**Background**

Makers of electrical connectors use tabs cut from double brass strip, whose two plies have to be welded together. They now feed, weld, cut and check the tabs at separate benches, and weak welds get through. They need an enclosed automated assembly workcell: a floor-standing machine that draws the strip from spools, spot-welds it, cuts it to tabs, presses them flat and tests them, with no handling in between.

**Goals**

- Make 1,200 tabs an hour, each 120 mm long and welded 20 mm from one end.
- Press every tab, and measure the resistance of every weld from ply to ply.
- Let one person change spools and thread the strip by hand.
- Let the crew move the cell by hand on a workshop floor, and then stand it firm and level.

**Constraints**

- Volume: 12 cells a year.
- Strip: two edge-bonded brass plies, each 10 mm wide and 0.15 mm thick.
- Spools: 112 mm in diameter, 123.5 mm long, for a 20 mm shaft, 1.2 kg when full.
- Size: at most 1,650 by 1,250 mm on the floor with the doors shut, and 2,500 mm high with signal lamps.
- Mass: at most 500 kg.
- Working height: the strip runs 900 to 1,100 mm above the floor, for a standing operator.
- Supplies: 230 V single phase, 2,000 W in all; compressed air at 5 bar.
- Environment: a dry workshop, indoors.
- Safety: nobody may reach a tool while it moves, with safety distances to ISO 13855. No raised tool may sink when the air is cut.

---

Lengths are in mm. Heights count from the deck unless I say otherwise.

## What the rate and the spools ask for

1. **Three lanes.** Closing the electrodes, returning the slide, gripping, cutting, opening, transfer, pressing and feeding take 4.1 s a cycle. Each tab then needs a 1.0 s step past the testers and 0.3 s of probing. One lane gives 3,600 / 5.4 = 667 tabs an hour and two give 1,075. Three take 8.0 s and give 1,350.

2. **A pitch of 125.** A 123.5 spool and a 1.5 washer fill it, so all three spools sit on one shaft. A toothed pulley of 25 teeth at 5 pitch also moves the outgoing belt one lane per turn.

## Fitting the flow onto the floor

3. **Strip runs lengthwise, the tab belt crosswise.** An in-line belt needs at least two 151 pallets and 78 for its ends. That is 212 more than the 168 of a crosswise belt, and makes the cell 1,709 long. Crosswise, two test heads also serve all three lanes.

4. **Frame of 40 x 40 slotted aluminium profile.** Welded 40 x 3 steel tube would add about 50 kg over 40 m, and every panel would need its own threads. Three upper bearers help to carry the deck. With about 210 kg shared by five cross members, each sags 5 x 412 N x 980³ / (384 x 69,000 x 126,000) = 0.6.

5. **Steel deck, 9.53 thick.** It weighs about 113 kg. Aluminium would save some 75 kg, but is a third as stiff under the weld columns, and the mass limit allows steel.

## Pulling and pushing 0.3 mm strip

6. **Pay-off and pull rolls.** The fixed 20 mm reel shaft is held at one end, so spools slide off after one M8 screw. Three full spools bend it about 0.2. A washer keyed to the shaft behind each spool stops one reel from turning the next. At a friction of 0.8, the 20 N nip slips at 16 N a lane. Three lanes then need 48 N x 0.018 m = 0.86 N m; the geared servo gives 1.6.

7. **A servo slide feeds each lane.** Rolls alone slip, so a grip on a 12 x 10 ball screw sets the length. The slide weighs about 1.7 kg and needs 5 N to accelerate, plus at most 16 N of strip pull. The 1.27 N m motor gives about 700 N. That is far too much, but one type of motor and drive then serves all four servo axes. The screw is rated at 4 kN, the rail at 6.37 kN.

8. **A fixed channel for the pushed strip.** From grip to die, 142 of bare strip would buckle at π² x 2,362 / 142² = 1.2 N, too near my 0.5 N estimate of drag. An aluminium channel holds both edges in a 0.8 slit, and the grip works through a slot in it. At most 46 stays free, which buckles at 11 N.

9. **Raked cutter.** A straight blade needs 10 x 0.3 x 290 = 870 N. At 6 degrees it takes about 125 N, and a 32 mm cylinder pulls 345 N. Blade and die are hardened O1 tool steel.

## Welding, carrying and proving the tab

10. **Bought air weld heads, 400 N each,** on 30 x 20 steel columns. The head's offset load stresses a column to about 29 MPa at the strip track's screw holes. A phenolic base insulates the lower electrode.

11. **A walking beam with twelve suction cups** carries six tabs at once in two 250 steps. The raised beam passes 2.0 under the raised electrodes, so its air enters from the side. The 20 mm rodless cylinder gives 157 N; starting about 2 kg within 20 takes 5 N.

12. **Pallet belt and press.** The gear motor gives 2 N m / 0.0199 m = 100 N at the belt, against roughly 6 N of friction. The press puts 400 N on three tabs, or 0.11 MPa, which pushes the plies together without coining the brass. A bowed tab would spring back, so flatness rests on the straightener pins on each feed slide.

13. **Test across the weld.** Probes on the top ply alone would mostly read that ply. Each acetal pallet therefore has two nickel-plated brass contacts under the bottom ply. One pair of probes sends 1 A through the weld, and the other reads the drop. Every tab stops under both heads.

## Hands, leads and air

14. **Guarding.** Polycarbonate doors and rear panes close two sides. Two panes close the roof, since an arm over the 1,890 high front rail would break no beam; the front one leaves out the signal lamps' corner, which their own plate covers. A closed finger cup fills the 38 x 95 slot in each door, which would let a hand through. Light curtains watch the front and the reel end, where people load and thread. Door switches, curtains and stop buttons cut drive torque, power contactors and air.

15. **Leads.** Cables and tubes drop beside their stations through rubber membranes, none of them over the switchgear. The feed slides and the transfer have rolling loops. Valves and switchgear share one backplate behind removable panels, cooled by two fans.

## How the pieces are made

At 12 cells a year no piece repays a mould or die.

- **Frame:** sawn profile, with tapped ends and key holes.
- **Deck, press table, beam, conveyor sides:** laser-cut plate. Bores that matter are reamed.
- **Panels, hood, backplate:** laser-cut, folded sheet. The violet panels and the hood are powder-coated.
- **Blocks, posts, cheeks, nests:** milled 6061, anodised. Strip channels are cut last.
- **Blades, dies, punches, grip faces:** machined soft, hardened and ground.
- **Shafts:** ground stock or bright bar, with turned ends. Gears are hobbed C45.
- **Bought:** motors, cylinders, weld heads and supply, rails, screws, bearings, belt, cups, probes and controls.

## Building and servicing it

1. Build the cabinet on trestles and screw the deck down.
2. Line up the stations in a trial fit, then drill and ream their dowel holes through deck and foot together. This replaces accurate positions in a large laser-cut plate.
3. Fit the feed lanes and cutters, then roll stand, reels' stand, conveyor, transfer, weld heads, press, testers and hood.
4. Slide the wired backplate in from the front, then fit floor, feet and castors.
5. Add guard, curtains, doors and panels. Load and thread the spools.

For service, cabinet panels come off with four screws and an earth nut each, and the cutter drive unscrews from below once its blade is off.

## Check against the brief

- **1,200 tabs an hour:** 1,350 by the planned times, but not shown with spool changes. A tab weighs 120 x 10 x 0.3 x 0.0085 = 3.06 g, so three full 1.2 kg spools hold fewer than 1,180 and run out in about 52 minutes. Changing and threading all three, belt ramps and stops for failed tabs must then fit into about 390 s; to be timed before release. If they don't fit, the cycle must get shorter, or the buyer must be asked for larger spools.
- **Tab length and weld position:** met as laid out, 120 and 20; repeatability to be tested.
- **Every tab pressed:** met, three at each stroke. Whether they come out flat has to be measured; if not, the straightener's pins must mesh deeper than 0.5.
- **Every weld measured:** met in layout. Pass limits must be set against peel tests.
- **Spools and threading by one person:** met for the spools, at 1.2 kg each behind one screw, but a rear spool comes off only after those in front of it. Threading through rolls, straightener and slit has yet to be tried by hand.
- **Moving and standing:** met, at about 104 kg a castor on a flat floor. On an uneven one, two castors on a diagonal can carry up to 208 kg each, and a castor with one 50 x 25 wheel bears only 150. These have two such wheels each and are rated for 250 kg, half the 500 kg allowed. As they swivel they pass the feet 16 clear. On its feet the wheels hang about 10 clear.
- **Floor space:** met, 1,497 by 1,109 over stop buttons and hinges, against 1,650 by 1,250.
- **Height:** met, 2,183 of 2,500.
- **Mass:** met by estimate, 415 kg of 500.
- **Strip height:** met, 1,007 above the floor, between 900 and 1,100.
- **Power:** 1.2 + 2.6 + 4 x 1 A = 7.8 A, or 1,794 W of 2,000; met if the drives' duty is as estimated, which a meter must confirm before release.
- **Air at 5 bar:** met; the cylinder forces above are worked out for it.
- **Dry workshop:** met; profiles are anodised, sheet steel is painted or galvanised, and bare steel stays dry indoors.
- **Reaching moving tools:** met at the rear and the roof; not met at the doors, the front and the reel end until the stopping time is proved. Pallets turn about 108 behind the beams, which at 2,000 mm/s leaves 54 ms for the whole stop, and only friction brakes the drives once their torque is cut. If it takes longer, a fixed pane must close the gap under the console, and locked doors the front and the reel end, where people load. The two doors at the other end have switches but no locks, and pallets run about 149 behind their outer faces, which leaves 75 ms; if the stop takes longer than that, they must stay locked until everything stands still. The guard needs a risk assessment before use.
- **No sinking tools:** met for press, cutters, lift, weld and test heads, which have check valves, each with a hand vent for service. Without them, seal friction alone would have to hold about 2.7 N at a cutter and 9 N at the lift. The grip jaws (about 0.3 N each) have none and do rely on it; to be tested. If they sink, they must get check valves too.

One more trade-off: there is a single tray, where a failed tab would be lost among the good ones. So the controller stops the belt with a failed tab under the second head until someone takes it out through the far door. After the reset that head probes again: a failed tab still there keeps the belt stopped, while an empty pallet reads no drop. This costs some output. At 8.0 s for three, 1,200 tabs take 3,200 s, which leaves 400 s an hour for such stops, the belt's ramps and the spool changes.

The guard's corner posts have a key hole 310 up, without which the console rail's bolt could not be tightened at that end. Only one post needs it, but so all four stay alike.

## Where hands can still get through

The model that follows has neither the pane under the console nor the locked doors, and the two doors it does have don't lock. If the stop takes over 54 ms, it has to be worked out how those doors hang and lock without hindering whoever loads the spools. Until the stop is proved, or the pane, those doors and locks for the other two are fitted, the cell can't be released, because people could be hurt.

design.py (build123d, millimetres) builds the pieces and their assembly, and ends with product, the parts list, where each made piece names the folder of its shop programs. Its other words: bodies: what moves as one, the first standing still; joins: how the copies of a body hold; joints: a tree, each at 0 in the pose drawn; stops: copies that meet at the end of a range; couples: gears, screws, belts and cables; springs: their two ends; cables: drawn only; order: each copy with the way it comes from, and how far; show: about six seconds of the product at work; yearly: how many are made in a year; spec: the ratings, loads, sizes and flows of such a product; drives: what moves each axis; tools: tool points with their payload; tolerances: datums, sizes and fits that matter, by piece. Part 1 of 6:

FILE: design.py
"""Enclosed three-lane cell that feeds two-ply strip, spot-welds it, cuts it to tabs, lays them on a pallet belt, presses and tests them.

x runs from the doors to the reels, y from the open front to the rear. Heights named _H count from the top of the deck.
"""
import math
from collections import defaultdict
from contextlib import contextmanager

from build123d import *


X, Y, Z = Vector(1, 0, 0), Vector(0, 1, 0), Vector(0, 0, 1)
ORIGIN = [(0, 0, 0)]

# Metric screws
PITCH = {3: 0.5, 4: 0.7, 5: 0.8, 6: 1, 8: 1.25, 12: 1.75}
TAP_DRILL = {3: 2.5, 4: 3.3, 5: 4.2, 6: 5, 8: 6.8, 12: 10.2}
CLEARANCE = {3: 3.4, 4: 4.5, 5: 5.5, 6: 6.6, 8: 9}
COUNTERBORE = {3: 6.5, 4: 8.2, 5: 10, 6: 11, 8: 15}
CAP_HEAD = {3: 5.5, 4: 7, 5: 8.5, 6: 10, 8: 13}
HEX_HEAD = {8: (13, 5.3)}
HEX_KEY = {3: 2.5, 4: 3, 5: 4, 6: 5, 8: 6}
COUNTERSINK = 2.24  # ISO 10642 head, in thread diameters
WASHER = {4: (4.3, 9, 0.8), 5: (5.3, 10, 1), 6: (6.4, 12, 1.6), 8: (8.4, 16, 1.6)}  # ISO 7089
TAPPING_PILOT = 3.2
TIGHT = 0.02  # seats of bearings, bushes and pins, N7
JOURNAL = 0.01  # over the bearing's bore, ground to m5
DOWEL, DOWEL_SUNK, DOWEL_SLIP = (5, 16), 9.5, 5.02  # ISO 2338: tight in a station, sliding in what it stands on

# Stock
SHEET, THICK_SHEET, BEND_R = 1.52, 1.9, 2
THIN_PLATE, PLATE, THICK_PLATE = 7.94, 9.53, 12.7
EDGE_BREAK, DECK_BREAK = 0.3, 0.5  # chamfers on the cut edges of pieces too large to tumble

# Frame of 40 x 40 profile with 8 mm slots
LENGTH, WIDTH = 1450, 1060
BAR, SLOT, LIP, CORNER_CORES, KEY_HOLE, END_THREAD = 40, 8.2, 4.5, 31, 7.5, 30
HALF = BAR / 2
UNDERSIDE, CABINET, GUARD = 90, 785, 1005
DECK_Z = UNDERSIDE + CABINET + PLATE
LONG_RAIL, END_RAIL = LENGTH - 2 * BAR, WIDTH - 2 * BAR
SIDE_BAY, END_BAY = (LONG_RAIL - BAR) / 2, (END_RAIL - BAR) / 2
CABINET_BAY, GUARD_BAY = CABINET - 2 * BAR, GUARD - 2 * BAR
BEARERS_X = (240, 600, 1060)
CONSOLE_BAY, CONSOLE_RAIL_H = 305, 310
SILL_SCREWS_Y = (110, WIDTH / 2 - 70, WIDTH - 110)
DECK_SCREWS = [(x, y) for x in (90, 820, LENGTH - 90) for y in (HALF, WIDTH - HALF)] + [(x, WIDTH / 2 + 70) for x in (HALF, LENGTH - HALF)]

# Feet, floor and panels
FOOT_AT, CASTOR_AT, CASTOR_HOLES, CASTOR_WHEELS_APART, FOOT_PLATE = 58, 130, 68, 31, (8, 172)
FOOT_PLATE_SCREWS = [(85, HALF), (HALF, 85), (158, HALF), (HALF, 158)]
FLOOR_SCREWS = [(x, y) for x in BEARERS_X for y in (70, WIDTH - 70)] + [(x, WIDTH / 2 + 70) for x in (HALF, LENGTH - HALF)]
GLANDS, GLAND_THREAD = [(130, 780), (450, 900)], 20  # mains and air
PANEL_GAP, PANEL_SEAT, BLOCK_FROM_RAIL, BLOCK_SCREW = 1, 5, 22, 10
PULL, PULL_UP, PULL_APART, SIDE_PULL_X = (72, 26, 3), 222, 194, 98
VENT, VENT_APART, FAN_HOLES = (96, 96, 12), 270, 105
SWITCH, SWITCH_AT = (62, 68, 3), (-157, 291)
SIDE_EARTH = (-58, 220)  # a flush clinch stud
PANEL_EARTH, REEL_END_STOP = (-70, 280), (60, 290)

# Backplate, from its middle
BACKPLATE_WIDTH, BACKPLATE_SCREWS_APART, BACKPLATE_EDGES = 800, 700, {-1: -CABINET_BAY / 2, 1: CABINET_BAY / 2 - WASHER[6][2]}  # washers fill the gap on top
DIN_RAILS, DIN_SCREW_PITCH = {"DIN rail": (700, (0, 190)), "Short DIN rail": (370, (205, -80))}, 165  # length, middle
SERVO_DRIVES_AT, DRIVE_SCREWS_APART, DRIVE_LUG = [(90 * k - 280, -80) for k in range(4)], 176, 2
BOARD, BOARD_HOLES, BOARD_AT, STANDOFF = (132, 64, 1.6), (122, 54), (240, 62), 8
CHANNELS, PLUG_PITCH = 16, 5.08
BOARD_PLUGS = {"controller": (-9, 23), "valves": (-9, -23), "supply": (45, 23), "return": (45, -23), "common": (57, 0)}
ISLAND_AT, ISLAND_SCREWS_APART, VALVE_PITCH = (-150, 62), 250, 15
SIGNAL_WINDOW, VALVE_WINDOW, VALVE_WAY, PLATE_EARTH, FRAME_EARTH_Y = (0, 300), (100, 62), 40, (-340, 110), 90
WINDOW, WINDOW_HEIGHT, WINDOW_R = 620, 44, 15
HANGER, HANGER_WINDOW, HANGER_Y, HANGER_SCREWS_APART = (880, 105), 840, 555, 700
HANGER_EARTH, FLOOR_EARTH = (300, 261), (1250, 800)

# Guard
DOOR_BAR, DOOR_SLOT, DOOR_LIP, DOOR_GAP = 30, 6.2, 2, 3
DOOR_WIDTH, DOOR_HEIGHT = END_BAY - 2 * DOOR_GAP, GUARD_BAY - 2 * DOOR_GAP
PANE, ROOF_PANE, LAMP_PLATE, DOOR_PANE_LAP, ROOF_PANE_LAP, CONSOLE_ROWS = 5, 6, 8, 8.5, 10.5, 4
REAR_PANE_SCREWS = [(x, s * (GUARD_BAY + BAR) / 2) for x in (-280, 0, 280) for s in (-1, 1)]
FRONT_ROOF_SCREWS = [(x, y) for x in (250, LENGTH / 2, LENGTH - 250) for y in (HALF, WIDTH / 2)]
HAND_SLOT, HAND_SLOT_X = (38, 95, 8), 125
HINGES_H, HINGE_LEAF, DOOR_SWITCH_H, DOOR_SWITCH_SCREWS_APART = (200, 800), 6, 900, 24
CONSOLE_HEIGHT = GUARD - BAR - CONSOLE_RAIL_H - HALF
SCREEN, SCREEN_CUTOUT, SCREEN_GLASS = (190, 150), (176, 136), (160, 118)
BUTTON_PITCH, BUTTONS_DOWN, BUTTON_HOLE = 90, 162, 22.3
LIGHT_AT, LIGHT_D, LIGHT_BASE, LENS, LIGHT_SCREWS_APART = 88, 46, 100, 57, 48
LAMP_PLATE_SCREWS = [(150, HALF), (HALF, 150)]
LENS_RING = 8
CURTAIN, CURTAIN_SEAT, CURTAIN_SCREWS_IN, TALL_CURTAIN, SHORT_CURTAIN = (32, 15), 7, 50, GUARD_BAY - 5, CONSOLE_RAIL_H - BAR - HALF - 5

# Lanes and the work
LANE_PITCH = 125
LANES = [185 + k * LANE_PITCH for k in range(3)]
STRIP_H, TAB = 122, (120, 10, 0.3)
STRIP_TOP, PLY = STRIP_H + TAB[2], TAB[2] / 2
EDGE_GAP, CHANNEL, CHANNEL_FLARE = 10.5, (10.6, 2.5), 2  # side guides; the flared channel of tracks and nests

# Reels
REEL_X, REEL_H, REEL_D, REEL_BARREL, REEL_SHAFT = 1375, 140, 112, 66, 20
REEL_CAP, CAP_NOSE, REEL_LENGTH = (55, 12), 50, LANE_PITCH - SHEET
SHAFT_FLAT, DRAG_WASHER, DRAG_SPRING = 1.5, 48, (25, 1.6, 5, 30)  # spring: outside, wire, coils, free length
REEL_STAND, STAND_Y, STAND_SCREWS_APART, STAND_RECESS = (66, 46, 176), 520, 40, (30, 6)
REELS_Y, DRAG_SPRING_Y = LANES[0] - REEL_LENGTH / 2, LANES[2] + REEL_LENGTH / 2 + SHEET
OIL_POTS, OIL_POT = [(1224, 711), (1370, 711)], (66, 162)

# Roll stand
CHEEK_X, CHEEK, NEAR_CHEEK_H, FAR_CHEEK_H, CHEEKS_Y = 1146, (95, 16), 182, 216, (124, 510)
ROLL_X, ROLLER_D, ROLL_SHAFT, ROLL_BEARING = 1195, 36, 18, (15, 28, 7)  # 6902
ROLL_SPAN = CHEEKS_Y[1] - CHEEKS_Y[0]
ROLLS_H = (STRIP_H + ROLLER_D / 2, STRIP_H - ROLLER_D / 2)
PINCH_ARM, PINCH_ARM_X, PINCH_ROLLER, PINCH_AXLE = (62, 16), (-50, 47), 40, (8, 60)  # x counts from the rolls
PIVOT_X, PIVOT_D, PIVOT_SEAT, COLLAR, EDGE_PINS_X = 29, 10, 9, (24, 9), 41
PINCH_SPRING, PINCH_SPRING_AT, PINCH_SPRING_FITTED, PINCH_OPEN = (9.6, 0.9, 9, 39), (-39, -14), 30, 5.6  # outside, wire, coils, free length
PIN, PIN_SUNK, WAVE_WASHER, BALL_ROW = (6, 32), 9, (23, 27.6, 0.3, 1.4), 1.5
MODULE, PINION_TEETH, WHEEL_TEETH, BACKLASH, GEAR_HUB, GEAR_FACE = 1.5, 24, 32, 0.1, (30, 9), 9
PULL_MOTOR_H = ROLLS_H[0] + MODULE * (PINION_TEETH + WHEEL_TEETH) / 2
MOTOR_PLATE_X, MOTOR_PLATE, TIE_BAR, TIE_BAR_H = 1150, (12, 70), (24, 12), 160
PLATE_SCREWS_H, CHEEK_SCREWS_X = (15, 55), (1172, 1226)
CHEEK_EDGES = (CHEEK_X - ROLL_X, CHEEK_X + CHEEK[0] - ROLL_X)
GEAR_GUARD_X, GEAR_GUARD_DEPTH, GEAR_GUARD_FOOT, SHAFT_NOTCH = (-24, CHEEK_EDGES[1] + SHEET), 23, 114, ROLL_SHAFT + 3  # from the rolls
GEAR_FENCE_DEPTH, GEAR_FENCE_SCREWS_H, GEAR_GUARD_SCREWS_H = GEAR_GUARD_DEPTH + 2, (122, 150), (124, 195)
SENSOR_SCREWS_APART = 30
SERVO, SERVO_LENGTH, SERVO_FLANGE, SERVO_PILOT, SERVO_SHAFT = 60, 110, 10, 50, (14, 30)  # 60 mm servo flange
SERVO_HOLES, SOCKET, SOCKETS_APART = 70 / math.sqrt(2), (12, 6), 24
PLUG_ELBOW, PLUG_BARREL = 25, 24  # angled M12 plugs

# Feed slide; y counts from the lane
FEED_RANGE, SCREW_H, LEAD = (-70, 130), 32, 10
FEED_STROKE = (FEED_RANGE[0], FEED_RANGE[0] + TAB[0])  # the grip works at the die's end of the range, along the feed channel
RAIL_X, RAIL_Y, RAIL_LENGTH, RAIL_PITCH, CARRIAGE_X, CARRIAGE, CARRIAGE_HOLES = 975, -44, 280, 40, 945, 16, 25  # miniature rail 15
SLIDE_BASE, SLIDE_BASE_X, SLIDE_BASE_Y = 7, (788, CHEEK_X - 2), (-60, 64)
RAIL_WIDTH, SUPPORT_WIDTH, DATUM_RIB_X, DATUM_RIB, SLIDE_BASE_DOWELS = 15, 48, (830, 1110), 2, [(865, 45), (1105, 45)]
SLIDE_BASE_SCREWS = [(x, y) for x in (840, 985, 1130) for y in (-30, 54)]
CARRIAGE_H, PLATFORM = SLIDE_BASE + CARRIAGE, (36, 10)
PLATFORM_H = CARRIAGE_H + PLATFORM[1]
GRIP_X, GRIP_POST, GRIP_POST_Y, GRIP_SEAT_H, GRIP_TRAVEL, JAW, ANVIL = 907, 30, (-56, -24), 56, 6, (16, 10.8), 20
GRIP_NOSE, GRIP_LIFT, ANVIL_RELIEF, JAW_STUD = (6, 4.3), 0.3, (17, 5), (12, 4.5)  # jaw and anvil reach into the feed channel, and hold the strip off its floor
GRIP_POST_SCREWS_Y, ANVIL_SCREWS_Y = (-49, -35), (-48, -32)
GUIDE_X, GUIDE_POST, GUIDE_LUG, GUIDE_THROAT, GUIDE_ROD, GUIDE_SCREWS_X = 968, (40, 24, 164), 14, 20, 8, (23, 34)
BENDING_PIN, BENDING_PINS_X, INTERMESH = (6, 20), [16 + 11 * k for k in range(5)], 0.5  # the straightener, from the rod and the strip
GUIDE_ENDS, GUIDE_HEIGHTS, GUIDE_LEDGE, GUIDE_CHEEK, GUIDE_CHEEK_SCREWS = (10, 66), (-9, 19), 7, 12, [(21, 13), (55, 13)]
GUIDE_EYE, GUIDE_NECK = (-10, GUIDE_THROAT - GUIDE_ROD - 0.2), (17, 26)
GUIDE_FACE, LOWER_PINS_Z, UPPER_PINS_Z = -RAIL_Y - EDGE_GAP / 2, -BENDING_PIN[0] / 2, BENDING_PIN[0] / 2 + TAB[2] - INTERMESH
THREAD_X, NUT_D, NUT_FLANGE = (802, 1077), 26, 10
NUT_HOLES = (36 * math.cos(math.radians(30)), 36 * math.sin(math.radians(30)))
SUPPORT_SCREWS_APART, END_BEARING = 36, (8, 22, 7)  # 608
SUPPORT_FACE, FRONT_BUFFER, REAR_BUFFER = 2, (22, 35, 8), (20, 28, 15)  # bore, outside, length: rings round the screw that stop the slide 2 past each end of its range

# Cutter
CUT_X, END_BLOCK, END_BLOCK_SCREWS_APART, PULLER_HOLES = 800, (24, 100, 65), 84, (30, 36)
END_BLOCK_DOWELS_Y, CUT_FLANGE, CUT_FLANGE_SCREWS_APART, TOMMY_H = (-8, 30), (52, 88), 70, 110
RAM_Y, RAM_D, RAM_BUSH, CUT_STROKE, BLADE_H, BLADE, DIE, DIE_SCREWS_Y = -26, 12, (16, 30), 25, 144, 12, 12, (23, 31)
SHEAR_GAP, RAKE, EDGE_Y, FORK = 0.015, 6, (-7, 12), 8
RAKE_RISE = (EDGE_Y[1] - EDGE_Y[0]) * math.tan(math.radians(RAKE))

# Feed channel, from the die back along the grip's stroke
FEED_CHANNEL_X, FEED_CHANNEL_H, FEED_CHANNEL_WIDTH = (CUT_X + DIE + 0.5, 912), (STRIP_H - 3, STRIP_H + 4), 28
SLIT, SLIT_H, SLIT_RAMP, SLIT_ROOF_X, GRIP_SLOT, GRIP_SLOT_X = 0.8, STRIP_H + 0.1, 30, 900, GRIP_NOSE[0] + 1, 833  # the strip steps down onto the die's sill
CHANNEL_FOOT, CHANNEL_SCREW_H, CHANNEL_DOWELS_APART, BLADE_ROOM = (6, 13), 57, 17, 1.5

# Weld head
WELD_X, WELD_STROKE, HEAD, HEAD_H = 700, 30, (66, 36, 128), 232
HEAD_SCREWS, BACK_PLATE = [(-20, 30), (20, 98)], 24
COLUMN, WELD_COLUMN_H, WELD_COLUMN_X, WELD_COLUMN_SCREWS, COLUMN_FEET_APART = (30, 20), 340, 50, (25, 95), 16
HOLDER, HOLDER_H, ELECTRODE_D, ELECTRODE_SEAT, LOWER_ELECTRODE_D = (42, 40.5), 185, 10, 15, 22
WELD_LUG, LUG_BARREL, LUG_END = 2.5, (11, 16), 38.5
RAM_END_H = HOLDER_H + HOLDER[1] + WELD_LUG
WELD_BASE, WELD_STEP, WELD_BASE_SCREWS_APART = (86, 72, 22), (50, 44, 40), 68
ELECTRODE_FOOT, FOOT_SCREWS_APART, FOOT_SCREWS_H, COLUMN_DOWELS_APART = 10, 34, 18, 11
TRACK_X, TRACK_H, TRACK_RAMP, TRACK_WAY, TRACK_SCREWS = (714, 776), 108, (16, 7), (750, 20, 16), (18, 114)

# Transfer
TRANSFER_X, TRANSFER_Y, TRANSFER_STROKE = 490, LANES[1] + LANE_PITCH / 2, 250
TRANSFER_AT = TRANSFER_X - TRANSFER_STROKE / 2  # at the belt end, with the beam lifted
RODLESS, RODLESS_SCREWS, RODLESS_TOP, ADAPTER_SCREWS = (360, 44), (346, 28), 40, (60, 28)
GUIDED, GUIDED_LENGTH, GUIDED_HOLES, LIFT_STROKE, TEST_STROKE = (33, 64, 37), 52, 24, 10, 25  # twin-guide cylinders of 16 bore, without the stroke
CUP_HEIGHT, CUP_SQUEEZE, CUPS_APART, FINGER, PORT_THREAD, PORT_AXIS = 9, 0.5, 40, 18, 3.5, 7.5  # two cups to a tab, either side of its middle
BEAM_H = STRIP_TOP + CUP_HEIGHT - CUP_SQUEEZE
ADAPTER, ADAPTER_WEB = BEAM_H - GUIDED_LENGTH - LIFT_STROKE - RODLESS_TOP, 7
MANIFOLD, MANIFOLD_SCREWS, MANIFOLD_PITCH = (22, 54, 15), [(-6, -22, 0), (6, 22, 0)], 12
NEST_X, NEST_POST, NEST_DOWELS_APART, GROOVE = 525, (30, 18), 20, 18

# Conveyor
BELT_X, BED_WIDTH, BELT_WIDTH, BELT, BELT_ROLLER, BELT_H, BELT_BEARING = 225, 152, 136, 1.5, 39, 84, (12, 24, 6)  # 6901
BELT_PITCH, BELT_TOOTH, PULLEY_TEETH, PALLETS = 5, 1.2, 25, 12  # T5: one turn of the pulley is one lane pitch
BELT_SPAN = (PALLETS * LANE_PITCH - PULLEY_TEETH * BELT_PITCH) / 2
BELT_Y, SIDE_LENGTH, BELT_TRAVEL = (160, 160 + BELT_SPAN), 725, len(LANES) * LANE_PITCH  # three steps a cycle
BELT_TOP, BED_Z, SIDE_LIP = BELT_H + BELT_ROLLER / 2 + BELT, (BELT_ROLLER - PLATE) / 2 - BELT_TOOTH, 2
DRIVE_SHAFT, PULLEY_SCREWS_APART, IDLE_AXLE, TAKE_UP = 20, 100, 15, 8
BED_SCREWS_Y, LEGS_Y, LEG, LEG_SCREWS_APART, LEG_SCREWS_H = (60, BELT_SPAN / 2, BELT_SPAN - 60), (110, 560), (10, 30, 78), 16, 70
GEAR_MOTOR, GEAR_MOTOR_HOLES, ROLLER_SET_SCREW = (50, 68), 40, 71
PALLET, PALLET_FLOOR = (BED_WIDTH - 0.8, 32, STRIP_H + 1 - BELT_TOP), STRIP_H - BELT_TOP
CLEAT, CLEAT_SCREWS, CLEAT_SINK = (100, 10, 10), (70, 5.5), 4.2
TRAY, TRAY_Y, TRAY_PEGS_APART, PALLET_SENSOR_AT = (140, 160, 36), 890, 100, (165, 302.5)
TAB_X = CUT_X - 2 * TRANSFER_STROKE - TAB[0] / 2  # the middle of a tab on its pallet
PALLETS_Y = [LANES[0] + k * LANE_PITCH for k in range(6)]

# Press
TABLE, TABLE_H, PILLARS, PILLAR_D = (214, 394), 225, (190, 370), 16
PRESS_RODS, PRESS_ROD, PRESS_BUSH = (56, 194), (12, 135), 20
PLATEN, PLATEN_H, PUNCH, PUNCH_SCREWS_APART, PRESS_SPACER = (126, 280, 12), 200, (TAB[0] + 4, 12, 8), 100, 6
PRESS_TRAVEL = PLATEN_H - PUNCH[2] - STRIP_TOP

# Test heads; y counts from the head's middle
TESTERS_Y, TESTER_X, COVER, COVER_H = (PALLETS_Y[3], PALLETS_Y[5]), WELD_X - 2 * TRANSFER_STROKE, (66, 104, 177), 190
TESTER_COLUMN_X, TESTER_COLUMN_H, TESTER_COLUMN_SCREWS_H = 332, 355, (260, 335)
SHELF_H, SHELF, SHELF_SCREWS_APART, COVER_SCREWS_APART = 300, 16, 32, 50
COVER_CAP, COVER_CAP_X = (76, 26, 3), 45
PROBE_BLOCK, PROBE_D, PROBE_SEAT, PROBE_TRAVEL = (40, 80, 70), 3.5, 12, TEST_STROKE - 2
PLY_PROBES, CONTACT_PROBES = [(x, 0, 0) for x in (-4, 4)], [(x, 12, -TAB[2]) for x in (-11, 11)]  # on the top ply, and on the pallet's contacts
CONTACT, CONTACTS_APART, CONTACT_PLAY, CONTACT_SCREW_Y, WELD_RELIEF = (12, PALLET[1] - 1, 3), 16, 0.3, -10, 1  # two bars in each pallet, under the bottom ply, either side of the weld

# Hood
HOOD_AT, HOOD = (675, 710), (270, 380, 405)
HOOD_SCREWS_APART, HOOD_FOOT_SCREW, HOOD_TOP_SCREW = 300, 14, 13
AIR_UNIT_AT, AIR_UNIT_SCREWS_APART, AIR_WAYS_APART = (-47, 323), 60, 240  # along the wall, and height
MONITOR, MONITOR_AT, MONITOR_SCREWS_APART = (70, 160, 30), (-28, 315), 120
WELD_SUPPLY, WELD_SUPPLY_AT, WELD_SUPPLY_SCREWS = (170, 220, 280), (700, 760), (140, 240)
STUD_PITCH, STUD_H, STUD_BOSS, STUD_COVER, STUD_COVER_SCREWS = 26, 110, 8, (160, 32, 60, 126), (120, 134)
WALL_EARTH, TOP_EARTH, SUPPLY_EARTH = (0, 40), (-85, 40), (-WELD_SUPPLY[0] / 2, -70, 55)

# ISO 21287 compact cylinders: body, length without the stroke, holes apart, their thread, rod, rod's shoulder, rod's thread
COMPACT = {16: (29, 35, 18, 4, 8, 4.5, 4), 32: (47, 44, 32.5, 6, 12, 7, 8)}

# Ways for cables and tubes through the deck, each closed by a rubber membrane that is pierced for them: x, y, diameter. None lies over the switchgear
SLIDE_WAY, SMALL_WAY, LARGE_WAY, HOOD_WAY = 20, 25, 32, 100
MOTOR_WAY = 40
LANE_WAYS = {"motor": (MOTOR_PLATE_X + MOTOR_PLATE[0] + SERVO_LENGTH + PLUG_ELBOW, 0, MOTOR_WAY), "grip": (940, 48, SLIDE_WAY), "head": (760, 24, SMALL_WAY), "weld": (700, 69, LARGE_WAY)}
DECK_WAYS = {"console": (62, 62, LARGE_WAY), "pull": (1297, 650, LARGE_WAY), "sensors": (1010, 518, SMALL_WAY), "slide": (348, 325, SMALL_WAY), "lift": (490, 410, SMALL_WAY),
             "belt": (410, 160, SMALL_WAY), "press": (345, 520, SMALL_WAY), "hood": (692, 576, HOOD_WAY), "air in": (564, 877, SMALL_WAY),
             "air out": (564, 637, SMALL_WAY), "dump": (500, 699, SMALL_WAY), "near door": (62, 100, SMALL_WAY), "far door": (62, 568, SMALL_WAY),
             "console post": (365, 62, SMALL_WAY), "front corner": (1388, 62, SMALL_WAY), "rear corner": (1388, 998, SMALL_WAY)}
TESTER_WAY, DECK_EARTH = (330, 4, SMALL_WAY), (960, 600)
WAYS = [*DECK_WAYS.values(), *[(x, lane + y, d) for lane in LANES for x, y, d in LANE_WAYS.values()], *[(TESTER_WAY[0], y + TESTER_WAY[1], TESTER_WAY[2]) for y in TESTERS_Y]]

# ---------------------------------------------------------------- features

def aim(point, way, x_dir=None):
    return Location(Plane(origin=Vector(point), x_dir=x_dir, z_dir=way))


def span(size, middle=0):
    return middle - size / 2, middle + size / 2


def grid(x_apart, y_apart, z=0, middle=(0, 0)):
    """Two or four points about a middle."""
    return [(x, y, z) for x in sorted(set(span(x_apart, middle[0]))) for y in sorted(set(span(y_apart, middle[1])))]


def block(x, y, z, mode=Mode.ADD):
    with Locations((x[0], y[0], z[0])):
        Box(x[1] - x[0], y[1] - y[0], z[1] - z[0], align=Align.MIN, mode=mode)


def slab(width, depth, radius, z, middles=((0, 0),), mode=Mode.ADD):
    """A rectangle with round corners, between two heights."""
    with BuildSketch(Plane.XY.offset(z[0])) as outline:
        with Locations(*middles):
            RectangleRounded(width, depth, radius)
    extrude(outline.sketch, z[1] - z[0], mode=mode)


def prism(plane, corners, thickness, mode=Mode.ADD):
    """An outline through corners (u, v) or (u, v, radius), extruded to both sides of its plane."""
    with BuildSketch(plane) as outline:
        Polygon(*[c[:2] for c in corners], align=None)
        for corner in corners:
            if len(corner) == 3:
                fillet(outline.vertices().sort_by_distance(corner[:2])[0], corner[2])
    extrude(outline.sketch, thickness / 2, both=True, mode=mode)


def turned(*corners):
    """A half section (radius, z), revolved about Z."""
    with BuildSketch(Plane.XZ) as half:
        Polygon(*corners, align=None)
    revolve(half.sketch, Axis.Z)


def turned_both_ways(*corners):
    """The same, mirrored about Z = 0."""
    turned(*[(r, -z) for r, z in reversed(corners)], *corners)


def journal(bearing, shoulder, over=JOURNAL):
    r, end = (bearing[0] + over) / 2, shoulder + bearing[2]
    return (r, shoulder), (r, end - 0.5), (r - 0.5, end), (0, end)


def shaft(d, length, lead_in=0.5):
    turned((0, 0), (d / 2 - lead_in, 0), (d / 2, lead_in), (d / 2, length - lead_in), (d / 2 - lead_in, length), (0, length))


def rounds(d, length, points=ORIGIN, way=Z, mode=Mode.ADD):
    with Locations(*[aim(p, way) for p in points]):
        Cylinder(d / 2, length, align=(Align.CENTER, Align.CENTER, Align.MIN), mode=mode)


def holes(d, depth, points=ORIGIN, way=Z):
    rounds(d, depth, points, way, Mode.SUBTRACT)


def tapped(m, depth, points=ORIGIN, way=Z):
    """Blind threads, with the tap drill's run-out."""
    holes(m, depth, points, way)
    holes(TAP_DRILL[m], depth + 2.5 * PITCH[m], points, way)


def cleared(m, depth, points=ORIGIN, way=Z, sink=0, washer=False):
    """Clearance holes, counterbored sink deep for the head or its washer."""
    holes(CLEARANCE[m], depth, points, way)
    if sink:
        holes(WASHER[m][1] + 1 if washer else COUNTERBORE[m], sink, points, way)


def countersunk(m, depth, points, way):
    holes(CLEARANCE[m], depth, points, way)
    with Locations(*[aim(p, way) for p in points]):
        Cone(COUNTERSINK * m / 2, m / 2, (COUNTERSINK - 1) * m / 2, align=(Align.CENTER, Align.CENTER, Align.MIN), mode=Mode.SUBTRACT)


def pin_seats(d, points, way=Z):
    """Blind seats for ISO 2338 pins, reamed, with the drill's run-out."""
    holes(d - TIGHT, 10, points, way)
    holes(d - 0.2, 12, points, way)


def dowel_seats(points):
    """The same in a foot that is drilled in the jig, with the drill's point."""
    holes(DOWEL[0] - TIGHT, 12, points)
    with Locations(*[Vector(p) + Z * 12 for p in points]):
        Cone(2.4, 0.2, 1.3, align=(Align.CENTER, Align.CENTER, Align.MIN), mode=Mode.SUBTRACT)


def hexagon(across, z, mode=Mode.ADD):
    with BuildSketch(Plane.XY.offset(z[0])) as outline:
        RegularPolygon(across / 2, 6, major_radius=False)
    extrude(outline.sketch, z[1] - z[0], mode=mode)


def fold(corner, out, toward, length, leg, thickness=SHEET):
    """A square bend and its flange. corner: the middle of the line where the outer faces would meet."""
    outer = BEND_R + thickness
    with BuildSketch(Plane(Vector(corner) - out * outer + toward * outer, out, out.cross(toward))) as section:
        Circle(outer)
        Circle(BEND_R, mode=Mode.SUBTRACT)
        Rectangle(outer, outer, align=(Align.MIN, Align.MAX), mode=Mode.INTERSECT)
        with Locations((BEND_R, 0)):
            Rectangle(thickness, leg - outer, align=Align.MIN)
    extrude(section.sketch, length / 2, both=True)


def rims(part, axis):
    """The outlines of a piece's two end faces along an axis."""
    faces = part.faces().filter_by(axis).sort_by(axis)
    return faces[0].outer_wire().edges() + faces[-1].outer_wire().edges()


# ---------------------------------------------------------------- frame

def frame_section():
    with BuildSketch() as section:
        RectangleRounded(BAR, BAR, 2)
        with PolarLocations(0, 4):
            Polygon((HALF, SLOT / 2), (HALF - LIP, SLOT / 2), (HALF - LIP, 10), (11.8, 10), (7.8, 6), (7.8, -6), (11.8, -10), (HALF - LIP, -10),
                    (HALF - LIP, -SLOT / 2), (HALF, -SLOT / 2), align=None, mode=Mode.SUBTRACT)
        Circle(TAP_DRILL[12] / 2, mode=Mode.SUBTRACT)
        with GridLocations(CORNER_CORES, CORNER_CORES, 2, 2):
            Circle(TAP_DRILL[5] / 2, mode=Mode.SUBTRACT)
    return section.sketch


def door_section():
    face = DOOR_BAR / 2
    with BuildSketch() as section:
        RectangleRounded(DOOR_BAR, DOOR_BAR, 2)
        with PolarLocations(0, 4):
            Polygon((face, DOOR_SLOT / 2), (face - DOOR_LIP, DOOR_SLOT / 2), (face - DOOR_LIP, 7.5), (9, 7.5), (5.5, 4), (5.5, -4), (9, -7.5), (face - DOOR_LIP, -7.5),
                    (face - DOOR_LIP, -DOOR_SLOT / 2), (face, -DOOR_SLOT / 2), align=None, mode=Mode.SUBTRACT)
        Circle(TAP_DRILL[6] / 2, mode=Mode.SUBTRACT)
    return section.sketch


def frame_member(length, level=(), upright=(), threaded=True, held_down=()):
    """Profile along Z; in a rail, Y is up. level, upright: where a key reaches the bolt of a member that butts on."""
    with BuildPart() as member:
        extrude(frame_section(), length)
        if threaded:
            holes(12, END_THREAD)
            holes(12, END_THREAD, [(0, 0, length)], -Z)
        for z in level:
            holes(KEY_HOLE, BAR, [(-HALF, 0, z)], X)
        for z in upright:
            holes(KEY_HOLE, BAR, [(0, -HALF, z)], Y)
        for z in held_down:
            cleared(6, BAR, [(0, HALF, z)], -Y, sink=13)
    return member.part


def base_post_blank():
    return frame_member(CABINET, (HALF, CABINET - HALF), (HALF, CABINET - HALF), threaded=False)


def make_base_post():
    with BuildPart() as post:  # its lower end lies open; both ends are alike, so it goes in either way up
        add(base_post_blank())
        chamfer(rims(post, Axis.Z), EDGE_BREAK)
    return post.part


def make_base_rail():
    return frame_member(LONG_RAIL, [x - BAR for x in BEARERS_X], [LONG_RAIL / 2])


def make_end_rail():
    return frame_member(END_RAIL, upright=[END_RAIL / 2])


def make_bearer():
    return frame_member(END_RAIL)


def make_base_middle_post():
    return frame_member(CABINET_BAY)


def make_guard_post():
    return frame_member(GUARD, (HALF, CONSOLE_RAIL_H, GUARD - HALF), (HALF, GUARD - HALF), threaded=False)


def make_guard_middle_post():
    return frame_member(GUARD_BAY)


def make_sill():
    return frame_member(END_RAIL, upright=[END_RAIL / 2], held_down=[y - BAR for y in SILL_SCREWS_Y])


def make_front_guard_rail():
    return frame_member(LONG_RAIL, upright=[CONSOLE_BAY + HALF])


def make_rear_guard_rail():
    return frame_member(LONG_RAIL, upright=[LONG_RAIL / 2])


def make_console_post():
    return frame_member(GUARD_BAY, [CONSOLE_RAIL_H - BAR])


def make_top_end_rail():
    return frame_member(END_RAIL, [END_RAIL / 2], [END_RAIL / 2])


def make_crossbar():
    return frame_member(LONG_RAIL)


def make_console_rail():
    return frame_member(CONSOLE_BAY)


def make_foot_plate():
    with BuildPart() as plate:
        side, middle = FOOT_PLATE[1] - FOOT_PLATE[0], sum(FOOT_PLATE) / 2
        slab(side, side, 8, (0, PLATE), [(middle, middle)])
        cleared(6, PLATE, FOOT_PLATE_SCREWS)
        holes(12, PLATE, [(FOOT_AT, FOOT_AT)])
        holes(6, PLATE, grid(CASTOR_HOLES, CASTOR_HOLES, 0, (CASTOR_AT, CASTOR_AT)))
    return plate.part


def floor_blank():
    notch = 2 * FOOT_PLATE[1] + 2
    with BuildPart() as blank:
        block((10, LENGTH - 10), (10, WIDTH - 10), (0, SHEET))
        slab(notch, notch, 8, (0, SHEET), [(x, y) for x in (0, LENGTH) for y in (0, WIDTH)], Mode.SUBTRACT)
        cleared(6, SHEET, FLOOR_SCREWS)
        holes(GLAND_THREAD + 0.4, SHEET, GLANDS)
        holes(6, SHEET, [FLOOR_EARTH])
    return blank.part


def make_floor():
    with BuildPart() as floor:
        add(floor_blank())
        chamfer(rims(floor, Axis.Z), EDGE_BREAK)
    return floor.part


def in_lanes(points):
    return [(p[0], lane + p[1]) for lane in LANES for p in points]


# Where the stations are screwed to the deck
RAIL_SCREWS = [(RAIL_X + k * RAIL_PITCH, RAIL_Y) for k in range(-3, 4)]
SUPPORT_SCREWS = grid(0, SUPPORT_SCREWS_APART, 0, (THREAD_X[1] + 13, 0))
END_BLOCK_SCREWS = grid(0, END_BLOCK_SCREWS_APART, 0, (CUT_X, 0))
CUT_FLANGE_SCREWS = grid(0, CUT_FLANGE_SCREWS_APART, 0, (CUT_X, RAM_Y))
WELD_BASE_SCREWS = grid(WELD_BASE_SCREWS_APART, 0, 0, (WELD_X, 0))
WELD_COLUMN_AT = (WELD_X + WELD_COLUMN_X, HEAD[1] / 2 + BACK_PLATE + COLUMN[1] / 2)
WELD_COLUMN_FEET = grid(COLUMN_FEET_APART, 0, 0, WELD_COLUMN_AT)
TRANSFER_FEET = grid(*RODLESS_SCREWS, 0, (TRANSFER_X, TRANSFER_Y))
NEST_FEET = in_lanes([(NEST_X, 0)])
CHEEK_FEET = [(x, y) for x in CHEEK_SCREWS_X for y in span(ROLL_SPAN + CHEEK[1], sum(CHEEKS_Y) / 2)]
STAND_FEET = grid(STAND_SCREWS_APART, 0, 0, (REEL_X, STAND_Y + REEL_STAND[1] / 2))
CONVEYOR_FEET = [(x, BELT_Y[0] + y) for x in span(BED_WIDTH + 2 * THIN_PLATE + LEG[0], BELT_X) for y in LEGS_Y]
PILLAR_FEET = grid(*PILLARS, 0, (BELT_X, LANES[1]))
TESTER_COLUMNS_AT = [(TESTER_COLUMN_X, y + (COVER[1] - COLUMN[1]) / 2) for y in TESTERS_Y]
TESTER_FEET = [p for middle in TESTER_COLUMNS_AT for p in grid(COLUMN_FEET_APART, 0, 0, middle)]
HOOD_FEET = grid(HOOD[0] + 2 * HOOD_FOOT_SCREW, HOOD_SCREWS_APART, 0, HOOD_AT)
WELD_SUPPLY_FEET = grid(*WELD_SUPPLY_SCREWS, 0, WELD_SUPPLY_AT)
TRAY_PEGS = grid(TRAY_PEGS_APART, 0, 0, (TAB_X, TRAY_Y))
MOTOR_PLATE_DOWELS = grid(0, ROLL_SPAN - 40, 0, (MOTOR_PLATE_X + MOTOR_PLATE[0] / 2, sum(CHEEKS_Y) / 2))
DECK_DOWELS = [*in_lanes(SLIDE_BASE_DOWELS + grid(NEST_DOWELS_APART, 0, 0, (NEST_X, 0))), *MOTOR_PLATE_DOWELS,
               *[p for middle in in_lanes([WELD_COLUMN_AT]) + TESTER_COLUMNS_AT for p in grid(0, COLUMN_DOWELS_APART, 0, middle)]]


def deck_blank():
    with BuildPart() as blank:
        slab(LENGTH, WIDTH, 3, (0, PLATE), [(LENGTH / 2, WIDTH / 2)])
        for d in {way[2] for way in WAYS}:
            holes(d, PLATE, [way[:2] for way in WAYS if way[2] == d])
        holes(RAM_D + 2, PLATE, in_lanes([(CUT_X, RAM_Y)]))
        holes(12.5, PLATE, [PALLET_SENSOR_AT])
        holes(DOWEL_SLIP, PLATE, DECK_DOWELS)
        countersunk(6, PLATE, [(x, y, PLATE) for x, y in DECK_SCREWS], -Z)
        holes(4, PLATE, in_lanes(SLIDE_BASE_SCREWS) + TRAY_PEGS)
        holes(5, PLATE, in_lanes(END_BLOCK_SCREWS) + TRANSFER_FEET + HOOD_FEET + WELD_SUPPLY_FEET)
        holes(6, PLATE, in_lanes(WELD_BASE_SCREWS + CUT_FLANGE_SCREWS) + [(x, y) for x in (HALF, LENGTH - HALF) for y in SILL_SCREWS_Y] + [DECK_EARTH])
        cleared(5, PLATE, CONVEYOR_FEET)
        cleared(6, PLATE, in_lanes(WELD_COLUMN_FEET) + NEST_FEET + CHEEK_FEET + PILLAR_FEET + TESTER_FEET)
        cleared(8, PLATE, STAND_FEET + OIL_POTS)
    return blank.part


def make_deck():
    with BuildPart() as deck:
        add(deck_blank())
        chamfer(rims(deck, Axis.Z), DECK_BREAK)
    return deck.part


# ---------------------------------------------------------------- panels, doors and panes

def panel_screws(bay, height, rows=2):
    return [(x, (height - 2 * BLOCK_FROM_RAIL) * (k / (rows - 1) - 0.5), 0) for x in span(bay - 2 * BLOCK_SCREW) for k in range(rows)]


def panel(bay, cutouts, screw_holes=(), earth=PANEL_EARTH):
    """A shallow tray, its outer face on Z = 0; the side flanges stop short of the mounting blocks."""
    width, height, outer, leg = bay - 2 * PANEL_GAP, CABINET_BAY - 2 * PANEL_GAP, BEND_R + SHEET, 14
    side = height - 90
    with BuildPart() as tray:
        block(span(width), span(height - 2 * outer), (-SHEET, 0))
        for s in (-1, 1):
            block(span(2 * outer, s * width / 2), span(side), (-SHEET, 0), Mode.SUBTRACT)
            for y in span(side + 2):
                block(span(2 * outer + 3, s * width / 2), span(2, y), (-SHEET, 0), Mode.SUBTRACT)  # bend relief
            fold((s * width / 2, 0, 0), X * s, -Z, side, leg)
            fold((0, s * height / 2, 0), Y * s, -Z, width, leg)
        for size, middles in cutouts:
            slab(*size, (-SHEET, 0), middles, Mode.SUBTRACT)
        holes(6.2, SHEET, panel_screws(bay, CABINET_BAY), -Z)
        holes(6, SHEET, [earth], -Z)
        for point in screw_holes:
            cleared(5, SHEET, [point], -Z)
    return tray.part


END_PULLS = [(x, PULL_UP) for x in span(PULL_APART)]
VENTS = [(0, y) for y in span(VENT_APART)]


def make_end_panel():
    return panel(END_BAY, [(PULL, END_PULLS)])


def make_switch_panel():
    return panel(END_BAY, [(PULL, END_PULLS), (SWITCH, [SWITCH_AT])])


def make_stop_panel():
    with BuildPart() as tray:
        add(make_end_panel())
        holes(BUTTON_HOLE, SHEET, [REEL_END_STOP], -Z)  # IEC 60947-5-1, 22 mm
    return tray.part


def make_side_panel():
    return panel(SIDE_BAY, [(PULL, [(SIDE_PULL_X, PULL_UP)])], earth=SIDE_EARTH)


def make_fan_panel():
    return panel(SIDE_BAY, [(VENT, VENTS)], [p for vent in VENTS for p in grid(FAN_HOLES, FAN_HOLES, 0, vent)])


def din_screws(length, middle=(0, 0)):
    half = length // (2 * DIN_SCREW_PITCH)
    return [(middle[0] + k * DIN_SCREW_PITCH, middle[1]) for k in range(-half, half + 1)]


DIN_SCREWS = [p for rail in DIN_RAILS.values() for p in din_screws(*rail)]
DRIVE_SCREWS = [p[:2] for middle in SERVO_DRIVES_AT for p in grid(0, DRIVE_SCREWS_APART, 0, middle)]


def make_backplate():
    outer = BEND_R + THICK_SHEET
    with BuildPart() as plate:
        block(span(BACKPLATE_WIDTH), (BACKPLATE_EDGES[-1] + outer, BACKPLATE_EDGES[1] - outer), (-THICK_SHEET, 0))
        for s, edge in BACKPLATE_EDGES.items():
            fold((0, edge, 0), Y * s, -Z, BACKPLATE_WIDTH, 35, THICK_SHEET)
            cleared(6, THICK_SHEET, [(x, edge, -HALF) for x in span(BACKPLATE_SCREWS_APART)], Y * -s)
        slab(WINDOW, WINDOW_HEIGHT, WINDOW_R, (-THICK_SHEET, 0), [SIGNAL_WINDOW], Mode.SUBTRACT)
        holes(VALVE_WAY, THICK_SHEET, [VALVE_WINDOW], -Z)
        holes(TAPPING_PILOT, THICK_SHEET, DIN_SCREWS + DRIVE_SCREWS, -Z)
        holes(4.2, THICK_SHEET, grid(*BOARD_HOLES, 0, BOARD_AT), -Z)  # clinch standoffs M3
        cleared(5, THICK_SHEET, grid(ISLAND_SCREWS_APART, 0, 0, ISLAND_AT), -Z)
        cleared(6, THICK_SHEET, [PLATE_EARTH], -Z)
    return plate.part


def make_loom_hanger():
    (width, drop), top = HANGER, CABINET_BAY / 2
    with BuildPart() as hanger:  # carries the leads half way from the door end to the backplate
        block(span(width), (top - drop, top - BEND_R - THICK_SHEET), (-THICK_SHEET, 0))
        fold((0, top, 0), Y, -Z, width, 35, THICK_SHEET)
        cleared(6, THICK_SHEET, [(x, top, -HALF) for x in span(HANGER_SCREWS_APART)], -Y)
        slab(HANGER_WINDOW, WINDOW_HEIGHT, WINDOW_R, (-THICK_SHEET, 0), [SIGNAL_WINDOW], Mode.SUBTRACT)
        holes(6, THICK_SHEET, [HANGER_EARTH], -Z)
    return hanger.part


def make_valve_board():
    with BuildPart() as board:
        block(span(BOARD[0]), span(BOARD[1]), (0, BOARD[2]))
        holes(3.2, BOARD[2], grid(*BOARD_HOLES))
    return board.part


def make_door_stile():
    with BuildPart() as stile:
        extrude(door_section(), DOOR_HEIGHT)
        holes(5.5, DOOR_BAR, [(0, -DOOR_BAR / 2, z) for z in (DOOR_BAR / 2, DOOR_HEIGHT - DOOR_BAR / 2)], Y)  # for the key
    return stile.part


def make_door_rail():
    length = DOOR_WIDTH - 2 * DOOR_BAR
    with BuildPart() as rail:
        extrude(door_section(), length)
        holes(6, 17)
        holes(6, 17, [(0, 0, length)], -Z)
    return rail.part


def make_door_pane():
    inset = 2 * (DOOR_BAR - DOOR_PANE_LAP)
    with BuildPart() as glazing:  # it laps into the slots, with room to expand
        slab(DOOR_WIDTH - inset, DOOR_HEIGHT - inset, 12, span(PANE))
        slab(*HAND_SLOT, span(PANE), [(HAND_SLOT_X, 0)], Mode.SUBTRACT)
    return glazing.part


def make_roof_pane():
    with BuildPart() as glazing:  # it lies on the lower lips of the slots; its corners clear the posts
        block(span(LONG_RAIL + 2 * ROOF_PANE_LAP), span(END_BAY + 2 * ROOF_PANE_LAP), (0, ROOF_PANE))
        chamfer(glazing.edges().filter_by(Axis.Z), 26)
    return glazing.part


def make_front_roof_pane():
    far, rear = LENGTH - 2, WIDTH / 2 + HALF - 2
    with BuildPart() as glazing:  # screwed on top of the frame; it leaves out the lamp plate and the other post's cap
        prism(Plane.XY.offset(PANE / 2), [(182, 2), (far - 80, 2), (far, 82), (far, rear), (2, rear), (2, 182), (61, 182, 6), (182, 61, 6)], PANE)
        holes(8.5, PANE, FRONT_ROOF_SCREWS)  # room to expand
    return glazing.part


def make_rear_pane():
    with BuildPart() as glazing:  # screwed to the outside of the frame
        slab(SIDE_BAY + BAR - 2 * PANEL_GAP, GUARD - 10, 6, (0, PANE))
        holes(8.5, PANE, REAR_PANE_SCREWS)  # room to expand
    return glazing.part


def make_console_pane():
    with BuildPart() as console:
        slab(CONSOLE_BAY - 2 * PANEL_GAP, CONSOLE_HEIGHT - 2 * PANEL_GAP, 3, (-PANE, 0))
        slab(*SCREEN_CUTOUT, 4, (-PANE, 0), mode=Mode.SUBTRACT)
        holes(BUTTON_HOLE, PANE, [(k * BUTTON_PITCH, -BUTTONS_DOWN) for k in (-1, 0, 1)], -Z)  # IEC 60947-5-1, 22 mm
        holes(7, PANE, panel_screws(CONSOLE_BAY, CONSOLE_HEIGHT, CONSOLE_ROWS), -Z)  # room to expand
    return console.part

def make_lamp_plate():
    with BuildPart() as plate:
        prism(Plane.XY.offset(LAMP_PLATE / 2), [(90, 4, 6), (180, 4, 6), (180, 60, 6), (60, 180, 6), (4, 180, 6), (4, 90, 6)], LAMP_PLATE)
        cleared(6, LAMP_PLATE, LAMP_PLATE_SCREWS)
        cleared(4, LAMP_PLATE, grid(LIGHT_SCREWS_APART, 0, 0, (LIGHT_AT, LIGHT_AT)))
        holes(9, LAMP_PLATE, [(LIGHT_AT, LIGHT_AT)])
    return plate.part


# ---------------------------------------------------------------- reels and roll stand

def make_reel_stand():
    width, depth, height = REEL_STAND
    with BuildPart() as stand:
        prism(Plane.XZ, [(-width / 2, 0), (width / 2, 0), (width / 2, height, 3), (-width / 2, height, 3)], depth)
        holes(REEL_SHAFT + TIGHT, depth, [(0, -depth / 2, REEL_H)], Y)
        holes(*STAND_RECESS, [(0, 0, height)], -Z)
        holes(8, height - REEL_H, [(0, 0, height)], -Z)  # set screws: on top, and on the shaft's flat
        holes(8, width / 2, [(0, 0, REEL_H)], -X)
        tapped(8, 14, grid(STAND_SCREWS_APART, 0))
    return stand.part


REEL_SHAFT_LENGTH = STAND_Y + REEL_STAND[1] - REELS_Y - CAP_NOSE


def reel_shaft_blank():
    with BuildPart() as blank:
        shaft(REEL_SHAFT, REEL_SHAFT_LENGTH, 1)
        tapped(8, 20)
    return blank.part


def make_reel_shaft():
    with BuildPart() as axle:  # it stands still; its flat keys the drag washers
        add(reel_shaft_blank())
        block((-REEL_SHAFT, SHAFT_FLAT - REEL_SHAFT / 2), span(REEL_SHAFT), (0, REEL_SHAFT_LENGTH), Mode.SUBTRACT)
    return axle.part


def make_drag_washer():
    r = REEL_SHAFT / 2 + 0.2
    with BuildPart() as washer:  # one behind each reel, so that no reel turns its neighbour
        with BuildSketch() as eye:
            Circle(r)
            with Locations((SHAFT_FLAT, 0)):
                Rectangle(2 * r, 3 * r, mode=Mode.INTERSECT)
        rounds(DRAG_WASHER, SHEET)
        extrude(eye.sketch, SHEET, mode=Mode.SUBTRACT)
    return washer.part


def coil_spring(spring, fitted):
    return ring(spring[0] - 2 * spring[1], spring[0], fitted)


def make_drag_spring():
    return coil_spring(DRAG_SPRING, STAND_Y - DRAG_SPRING_Y)  # 8 N on the stack: about 4 N of tension in each strip


def make_reel_cap():
    r, length, nose = REEL_CAP[0] / 2, REEL_CAP[1], REEL_SHAFT / 2
    with BuildPart() as cap:  # its nose seats on the shaft and stands in for its end, so that a reel comes off inside the corner post
        turned((0, -CAP_NOSE), (nose - 1, -CAP_NOSE), (nose, 1 - CAP_NOSE), (nose, 0), (r - 0.5, 0), (r, 0.5), (r, length - 2), (r - 2, length), (0, length))
        cleared(8, length + CAP_NOSE, [(0, 0, length)], -Z, sink=8)
    return cap.part


CROSS_SCREWS = [(MOTOR_PLATE_X + MOTOR_PLATE[0] / 2, h) for h in PLATE_SCREWS_H] + [(MOTOR_PLATE_X + x, TIE_BAR_H + TIE_BAR[1] / 2) for x in span(TIE_BAR[0] / 2, TIE_BAR[0] / 2)]


def cheek(height, side, seat):
    """A side plate of the roll stand, about the rolls; its inner face on Y = 0, its metal toward side."""
    out = Y * side
    with BuildPart() as plate:
        block(CHEEK_EDGES, sorted((0, side * CHEEK[1])), (0, height))
        holes(ROLL_BEARING[1], seat, [(0, 0, ROLLS_H[0])], out)  # H7: the outer ring slides
        holes(ROLL_BEARING[1] - 5, seat + 1, [(0, 0, ROLLS_H[0])], out)  # frees the inner ring
        holes(PIVOT_D + 0.1, PIVOT_SEAT, [(PIVOT_X, 0, ROLLS_H[1])], out)
        cleared(5, CHEEK[1], [(x - ROLL_X, side * CHEEK[1], h) for x, h in CROSS_SCREWS], -out, sink=6)
        tapped(6, 13, [(x - ROLL_X, side * CHEEK[1] / 2, 0) for x in CHEEK_SCREWS_X])
    return plate.part


def make_near_cheek():
    return cheek(NEAR_CHEEK_H, -1, ROLL_BEARING[2])


def make_far_cheek():
    with BuildPart() as plate:
        add(cheek(FAR_CHEEK_H, 1, ROLL_BEARING[2] + WAVE_WASHER[3]))
        holes(SERVO_PILOT, CHEEK[1], [(0, 0, PULL_MOTOR_H)], Y)
        holes(5, CHEEK[1], [(x, 0, h) for x in span(SERVO_HOLES) for h in span(SERVO_HOLES, PULL_MOTOR_H)], Y)
        for x, heights, way in zip(CHEEK_EDGES, (GEAR_FENCE_SCREWS_H, GEAR_GUARD_SCREWS_H), (X, -X)):
            tapped(3, 6.5, [(x, CHEEK[1] / 2, h) for h in heights], way)
    return plate.part


def make_gear_guard():
    (front, back), outer, top = GEAR_GUARD_X, BEND_R + SHEET, FAR_CHEEK_H + SHEET
    over_bar, reach = TIE_BAR_H + TIE_BAR[1] + 2, GEAR_GUARD_DEPTH + CHEEK[1]
    with BuildPart() as guard:  # covers both gears, and lifts off over the shaft
        block((front + outer, back - outer), (GEAR_GUARD_FOOT, top - outer), (-SHEET, 0))
        slab(SHAFT_NOTCH, 2 * (ROLLS_H[0] - GEAR_GUARD_FOOT) + SHAFT_NOTCH, 10, (-SHEET, 0), [(0, GEAR_GUARD_FOOT)], Mode.SUBTRACT)
        for x, out, low, leg in ((front, -X, over_bar, GEAR_GUARD_DEPTH - 1), (back, X, GEAR_GUARD_FOOT, reach)):
            fold((x, (low + top - outer) / 2, 0), out, -Z, top - outer - low, leg)
        fold(((front + back) / 2, top, 0), Y, -Z, back - front - 2 * outer, reach)
        cleared(3, SHEET, [(back, h, CHEEK[1] / 2 - reach) for h in GEAR_GUARD_SCREWS_H], -X)
    return guard.part


def make_gear_fence():
    front, back, outer, reach = CHEEK_EDGES[0] - SHEET, GEAR_GUARD_X[1], BEND_R + SHEET, GEAR_FENCE_DEPTH + CHEEK[1]
    low, high = GEAR_GUARD_FOOT, TIE_BAR_H - 2
    with BuildPart() as fence:  # closes the guard in front, underneath and round the shaft
        block((front + outer, SHAFT_NOTCH - 5), (low, high), (-SHEET, 0))
        block((front + outer, back), (low, ROLLS_H[0] - SHAFT_NOTCH / 2), (-SHEET, 0))
        slab(2 * back + SHAFT_NOTCH, SHAFT_NOTCH, 10, (-SHEET, 0), [(back, ROLLS_H[0])], Mode.SUBTRACT)
        fold((front, (low + high) / 2, 0), -X, -Z, high - low, reach)
        fold(((front + outer + back) / 2, low - outer, 0), -Y, -Z, back - front - outer, GEAR_FENCE_DEPTH - 0.5)
        cleared(3, SHEET, [(front, h, CHEEK[1] / 2 - reach) for h in GEAR_FENCE_SCREWS_H], X)
    return fence.part


def make_motor_plate():
    thickness, lanes = MOTOR_PLATE[0], [y - CHEEKS_Y[0] for y in LANES]
    with BuildPart() as plate:
        block((0, thickness), (0, ROLL_SPAN), (0, MOTOR_PLATE[1]))
        holes(SERVO_PILOT, thickness, [(0, y, SCREW_H) for y in lanes], X)
        holes(5, thickness, [(0, y, h) for lane in lanes for y in span(SERVO_HOLES, lane) for h in span(SERVO_HOLES, SCREW_H)], X)
        for y, way in ((0, Y), (ROLL_SPAN, -Y)):
            tapped(5, 12, [(thickness / 2, y, h) for h in PLATE_SCREWS_H], way)
        dowel_seats([(x - MOTOR_PLATE_X, y - CHEEKS_Y[0], 0) for x, y, _ in MOTOR_PLATE_DOWELS])
        pin_seats(PIN[0], [(ROLL_X + PINCH_SPRING_AT[0] - MOTOR_PLATE_X, y + PINCH_SPRING_AT[1], MOTOR_PLATE[1]) for y in lanes], -Z)
    return plate.part


def make_tie_bar():
    width, height = TIE_BAR
    with BuildPart() as bar:
        block(span(width), (0, ROLL_SPAN), (0, height))
        holes(4, height, [p for y in LANES for p in grid(0, SENSOR_SCREWS_APART, 0, (0, y - CHEEKS_Y[0]))])
        for y, way in ((0, Y), (ROLL_SPAN, -Y)):
            tapped(5, 12, [(x, y, height / 2) for x in span(width / 2)], way)
    return bar.part


def make_roll_shaft():
    shoulder = ROLL_SPAN / 2
    with BuildPart() as axle:
        turned_both_ways((ROLL_SHAFT / 2, shoulder - 0.5), (ROLL_SHAFT / 2 - 0.5, shoulder), *journal(ROLL_BEARING, shoulder))
    return axle.part


def make_pivot_shaft():
    with BuildPart() as axle:
        shaft(PIVOT_D, ROLL_SPAN + 2 * PIVOT_SEAT - 0.4)
    return axle.part


EDGE_PINS = grid(0, EDGE_GAP + PIN[0], PINCH_ARM[1] / 2, (EDGE_PINS_X, 0))
AXLE_SCREW_Y = -(PINCH_ARM[0] + PINCH_ROLLER + 2) / 4


def make_pinch_arm():
    width, height = PINCH_ARM
    with BuildPart() as arm:  # carries one lane's lower roller; its tail is pushed down to thread the strip
        block(PINCH_ARM_X, span(width), span(height))
        fillet(arm.edges().filter_by(Axis.Z), 3)
        slab(ROLLER_D + 6, PINCH_ROLLER + 2, 5, span(height), mode=Mode.SUBTRACT)
        holes(PINCH_AXLE[0] + 0.1, width, [(0, -width / 2, 0)], Y)
        holes(PIVOT_D + 0.1, width, [(PIVOT_X, -width / 2, 0)], Y)
        holes(4, height / 2, [(0, AXLE_SCREW_Y, 0)])
        holes(12, height, [(*PINCH_SPRING_AT, -height / 2)])  # the screw that sets the spring
        pin_seats(PIN[0], EDGE_PINS, -Z)
    return arm.part


def make_pinch_spring():
    return coil_spring(PINCH_SPRING, PINCH_SPRING_FITTED)  # 10 N, which is 20 N in the nip


def spur_gear(teeth, bore):
    """Involute teeth of 20 degrees over a hub with a set screw."""
    pressure, pitch = math.radians(20), MODULE * teeth / 2
    base, root, tip = pitch * math.cos(pressure), pitch - 1.25 * MODULE, pitch + MODULE
    radii = [max(base, root) + (tip - max(base, root)) * k / 4 for k in range(5)]

    def flank(r, tooth, side):
        roll = math.acos(min(base / r, 1))
        half = (math.pi * MODULE / 2 - BACKLASH) / (2 * pitch) + math.tan(pressure) - pressure - math.tan(roll) + roll
        angle = 2 * math.pi * tooth / teeth + side * half
        return r * math.cos(angle), r * math.sin(angle)

    with BuildPart() as gear:
        with BuildSketch(Plane.XY.offset(GEAR_HUB[1])):
            with BuildLine():
                for k in range(teeth):
                    for side in (-1, 1):
                        Spline(*[flank(r, k, side) for r in radii])
                        if root < base:
                            Line(flank(root, k, side), flank(base, k, side))
                    RadiusArc(flank(tip, k, -1), flank(tip, k, 1), -tip)
                    RadiusArc(flank(root, k, 1), flank(root, k + 1, -1), -root)
            make_face()
        extrude(amount=GEAR_FACE)
        rounds(*GEAR_HUB)
        holes(bore, GEAR_HUB[1] + GEAR_FACE)
        holes(4, GEAR_HUB[0] / 2, [(0, 0, GEAR_HUB[1] / 2)], X)
    return gear.part


def make_pinion():
    return spur_gear(PINION_TEETH, SERVO_SHAFT[0])


def make_gear_wheel():
    return spur_gear(WHEEL_TEETH, ROLL_SHAFT)


# ---------------------------------------------------------------- feed slide and cutter

POST_SCREWS = [(GRIP_X, y) for y in GRIP_POST_SCREWS_Y] + [(GUIDE_X + x, RAIL_Y) for x in GUIDE_SCREWS_X]
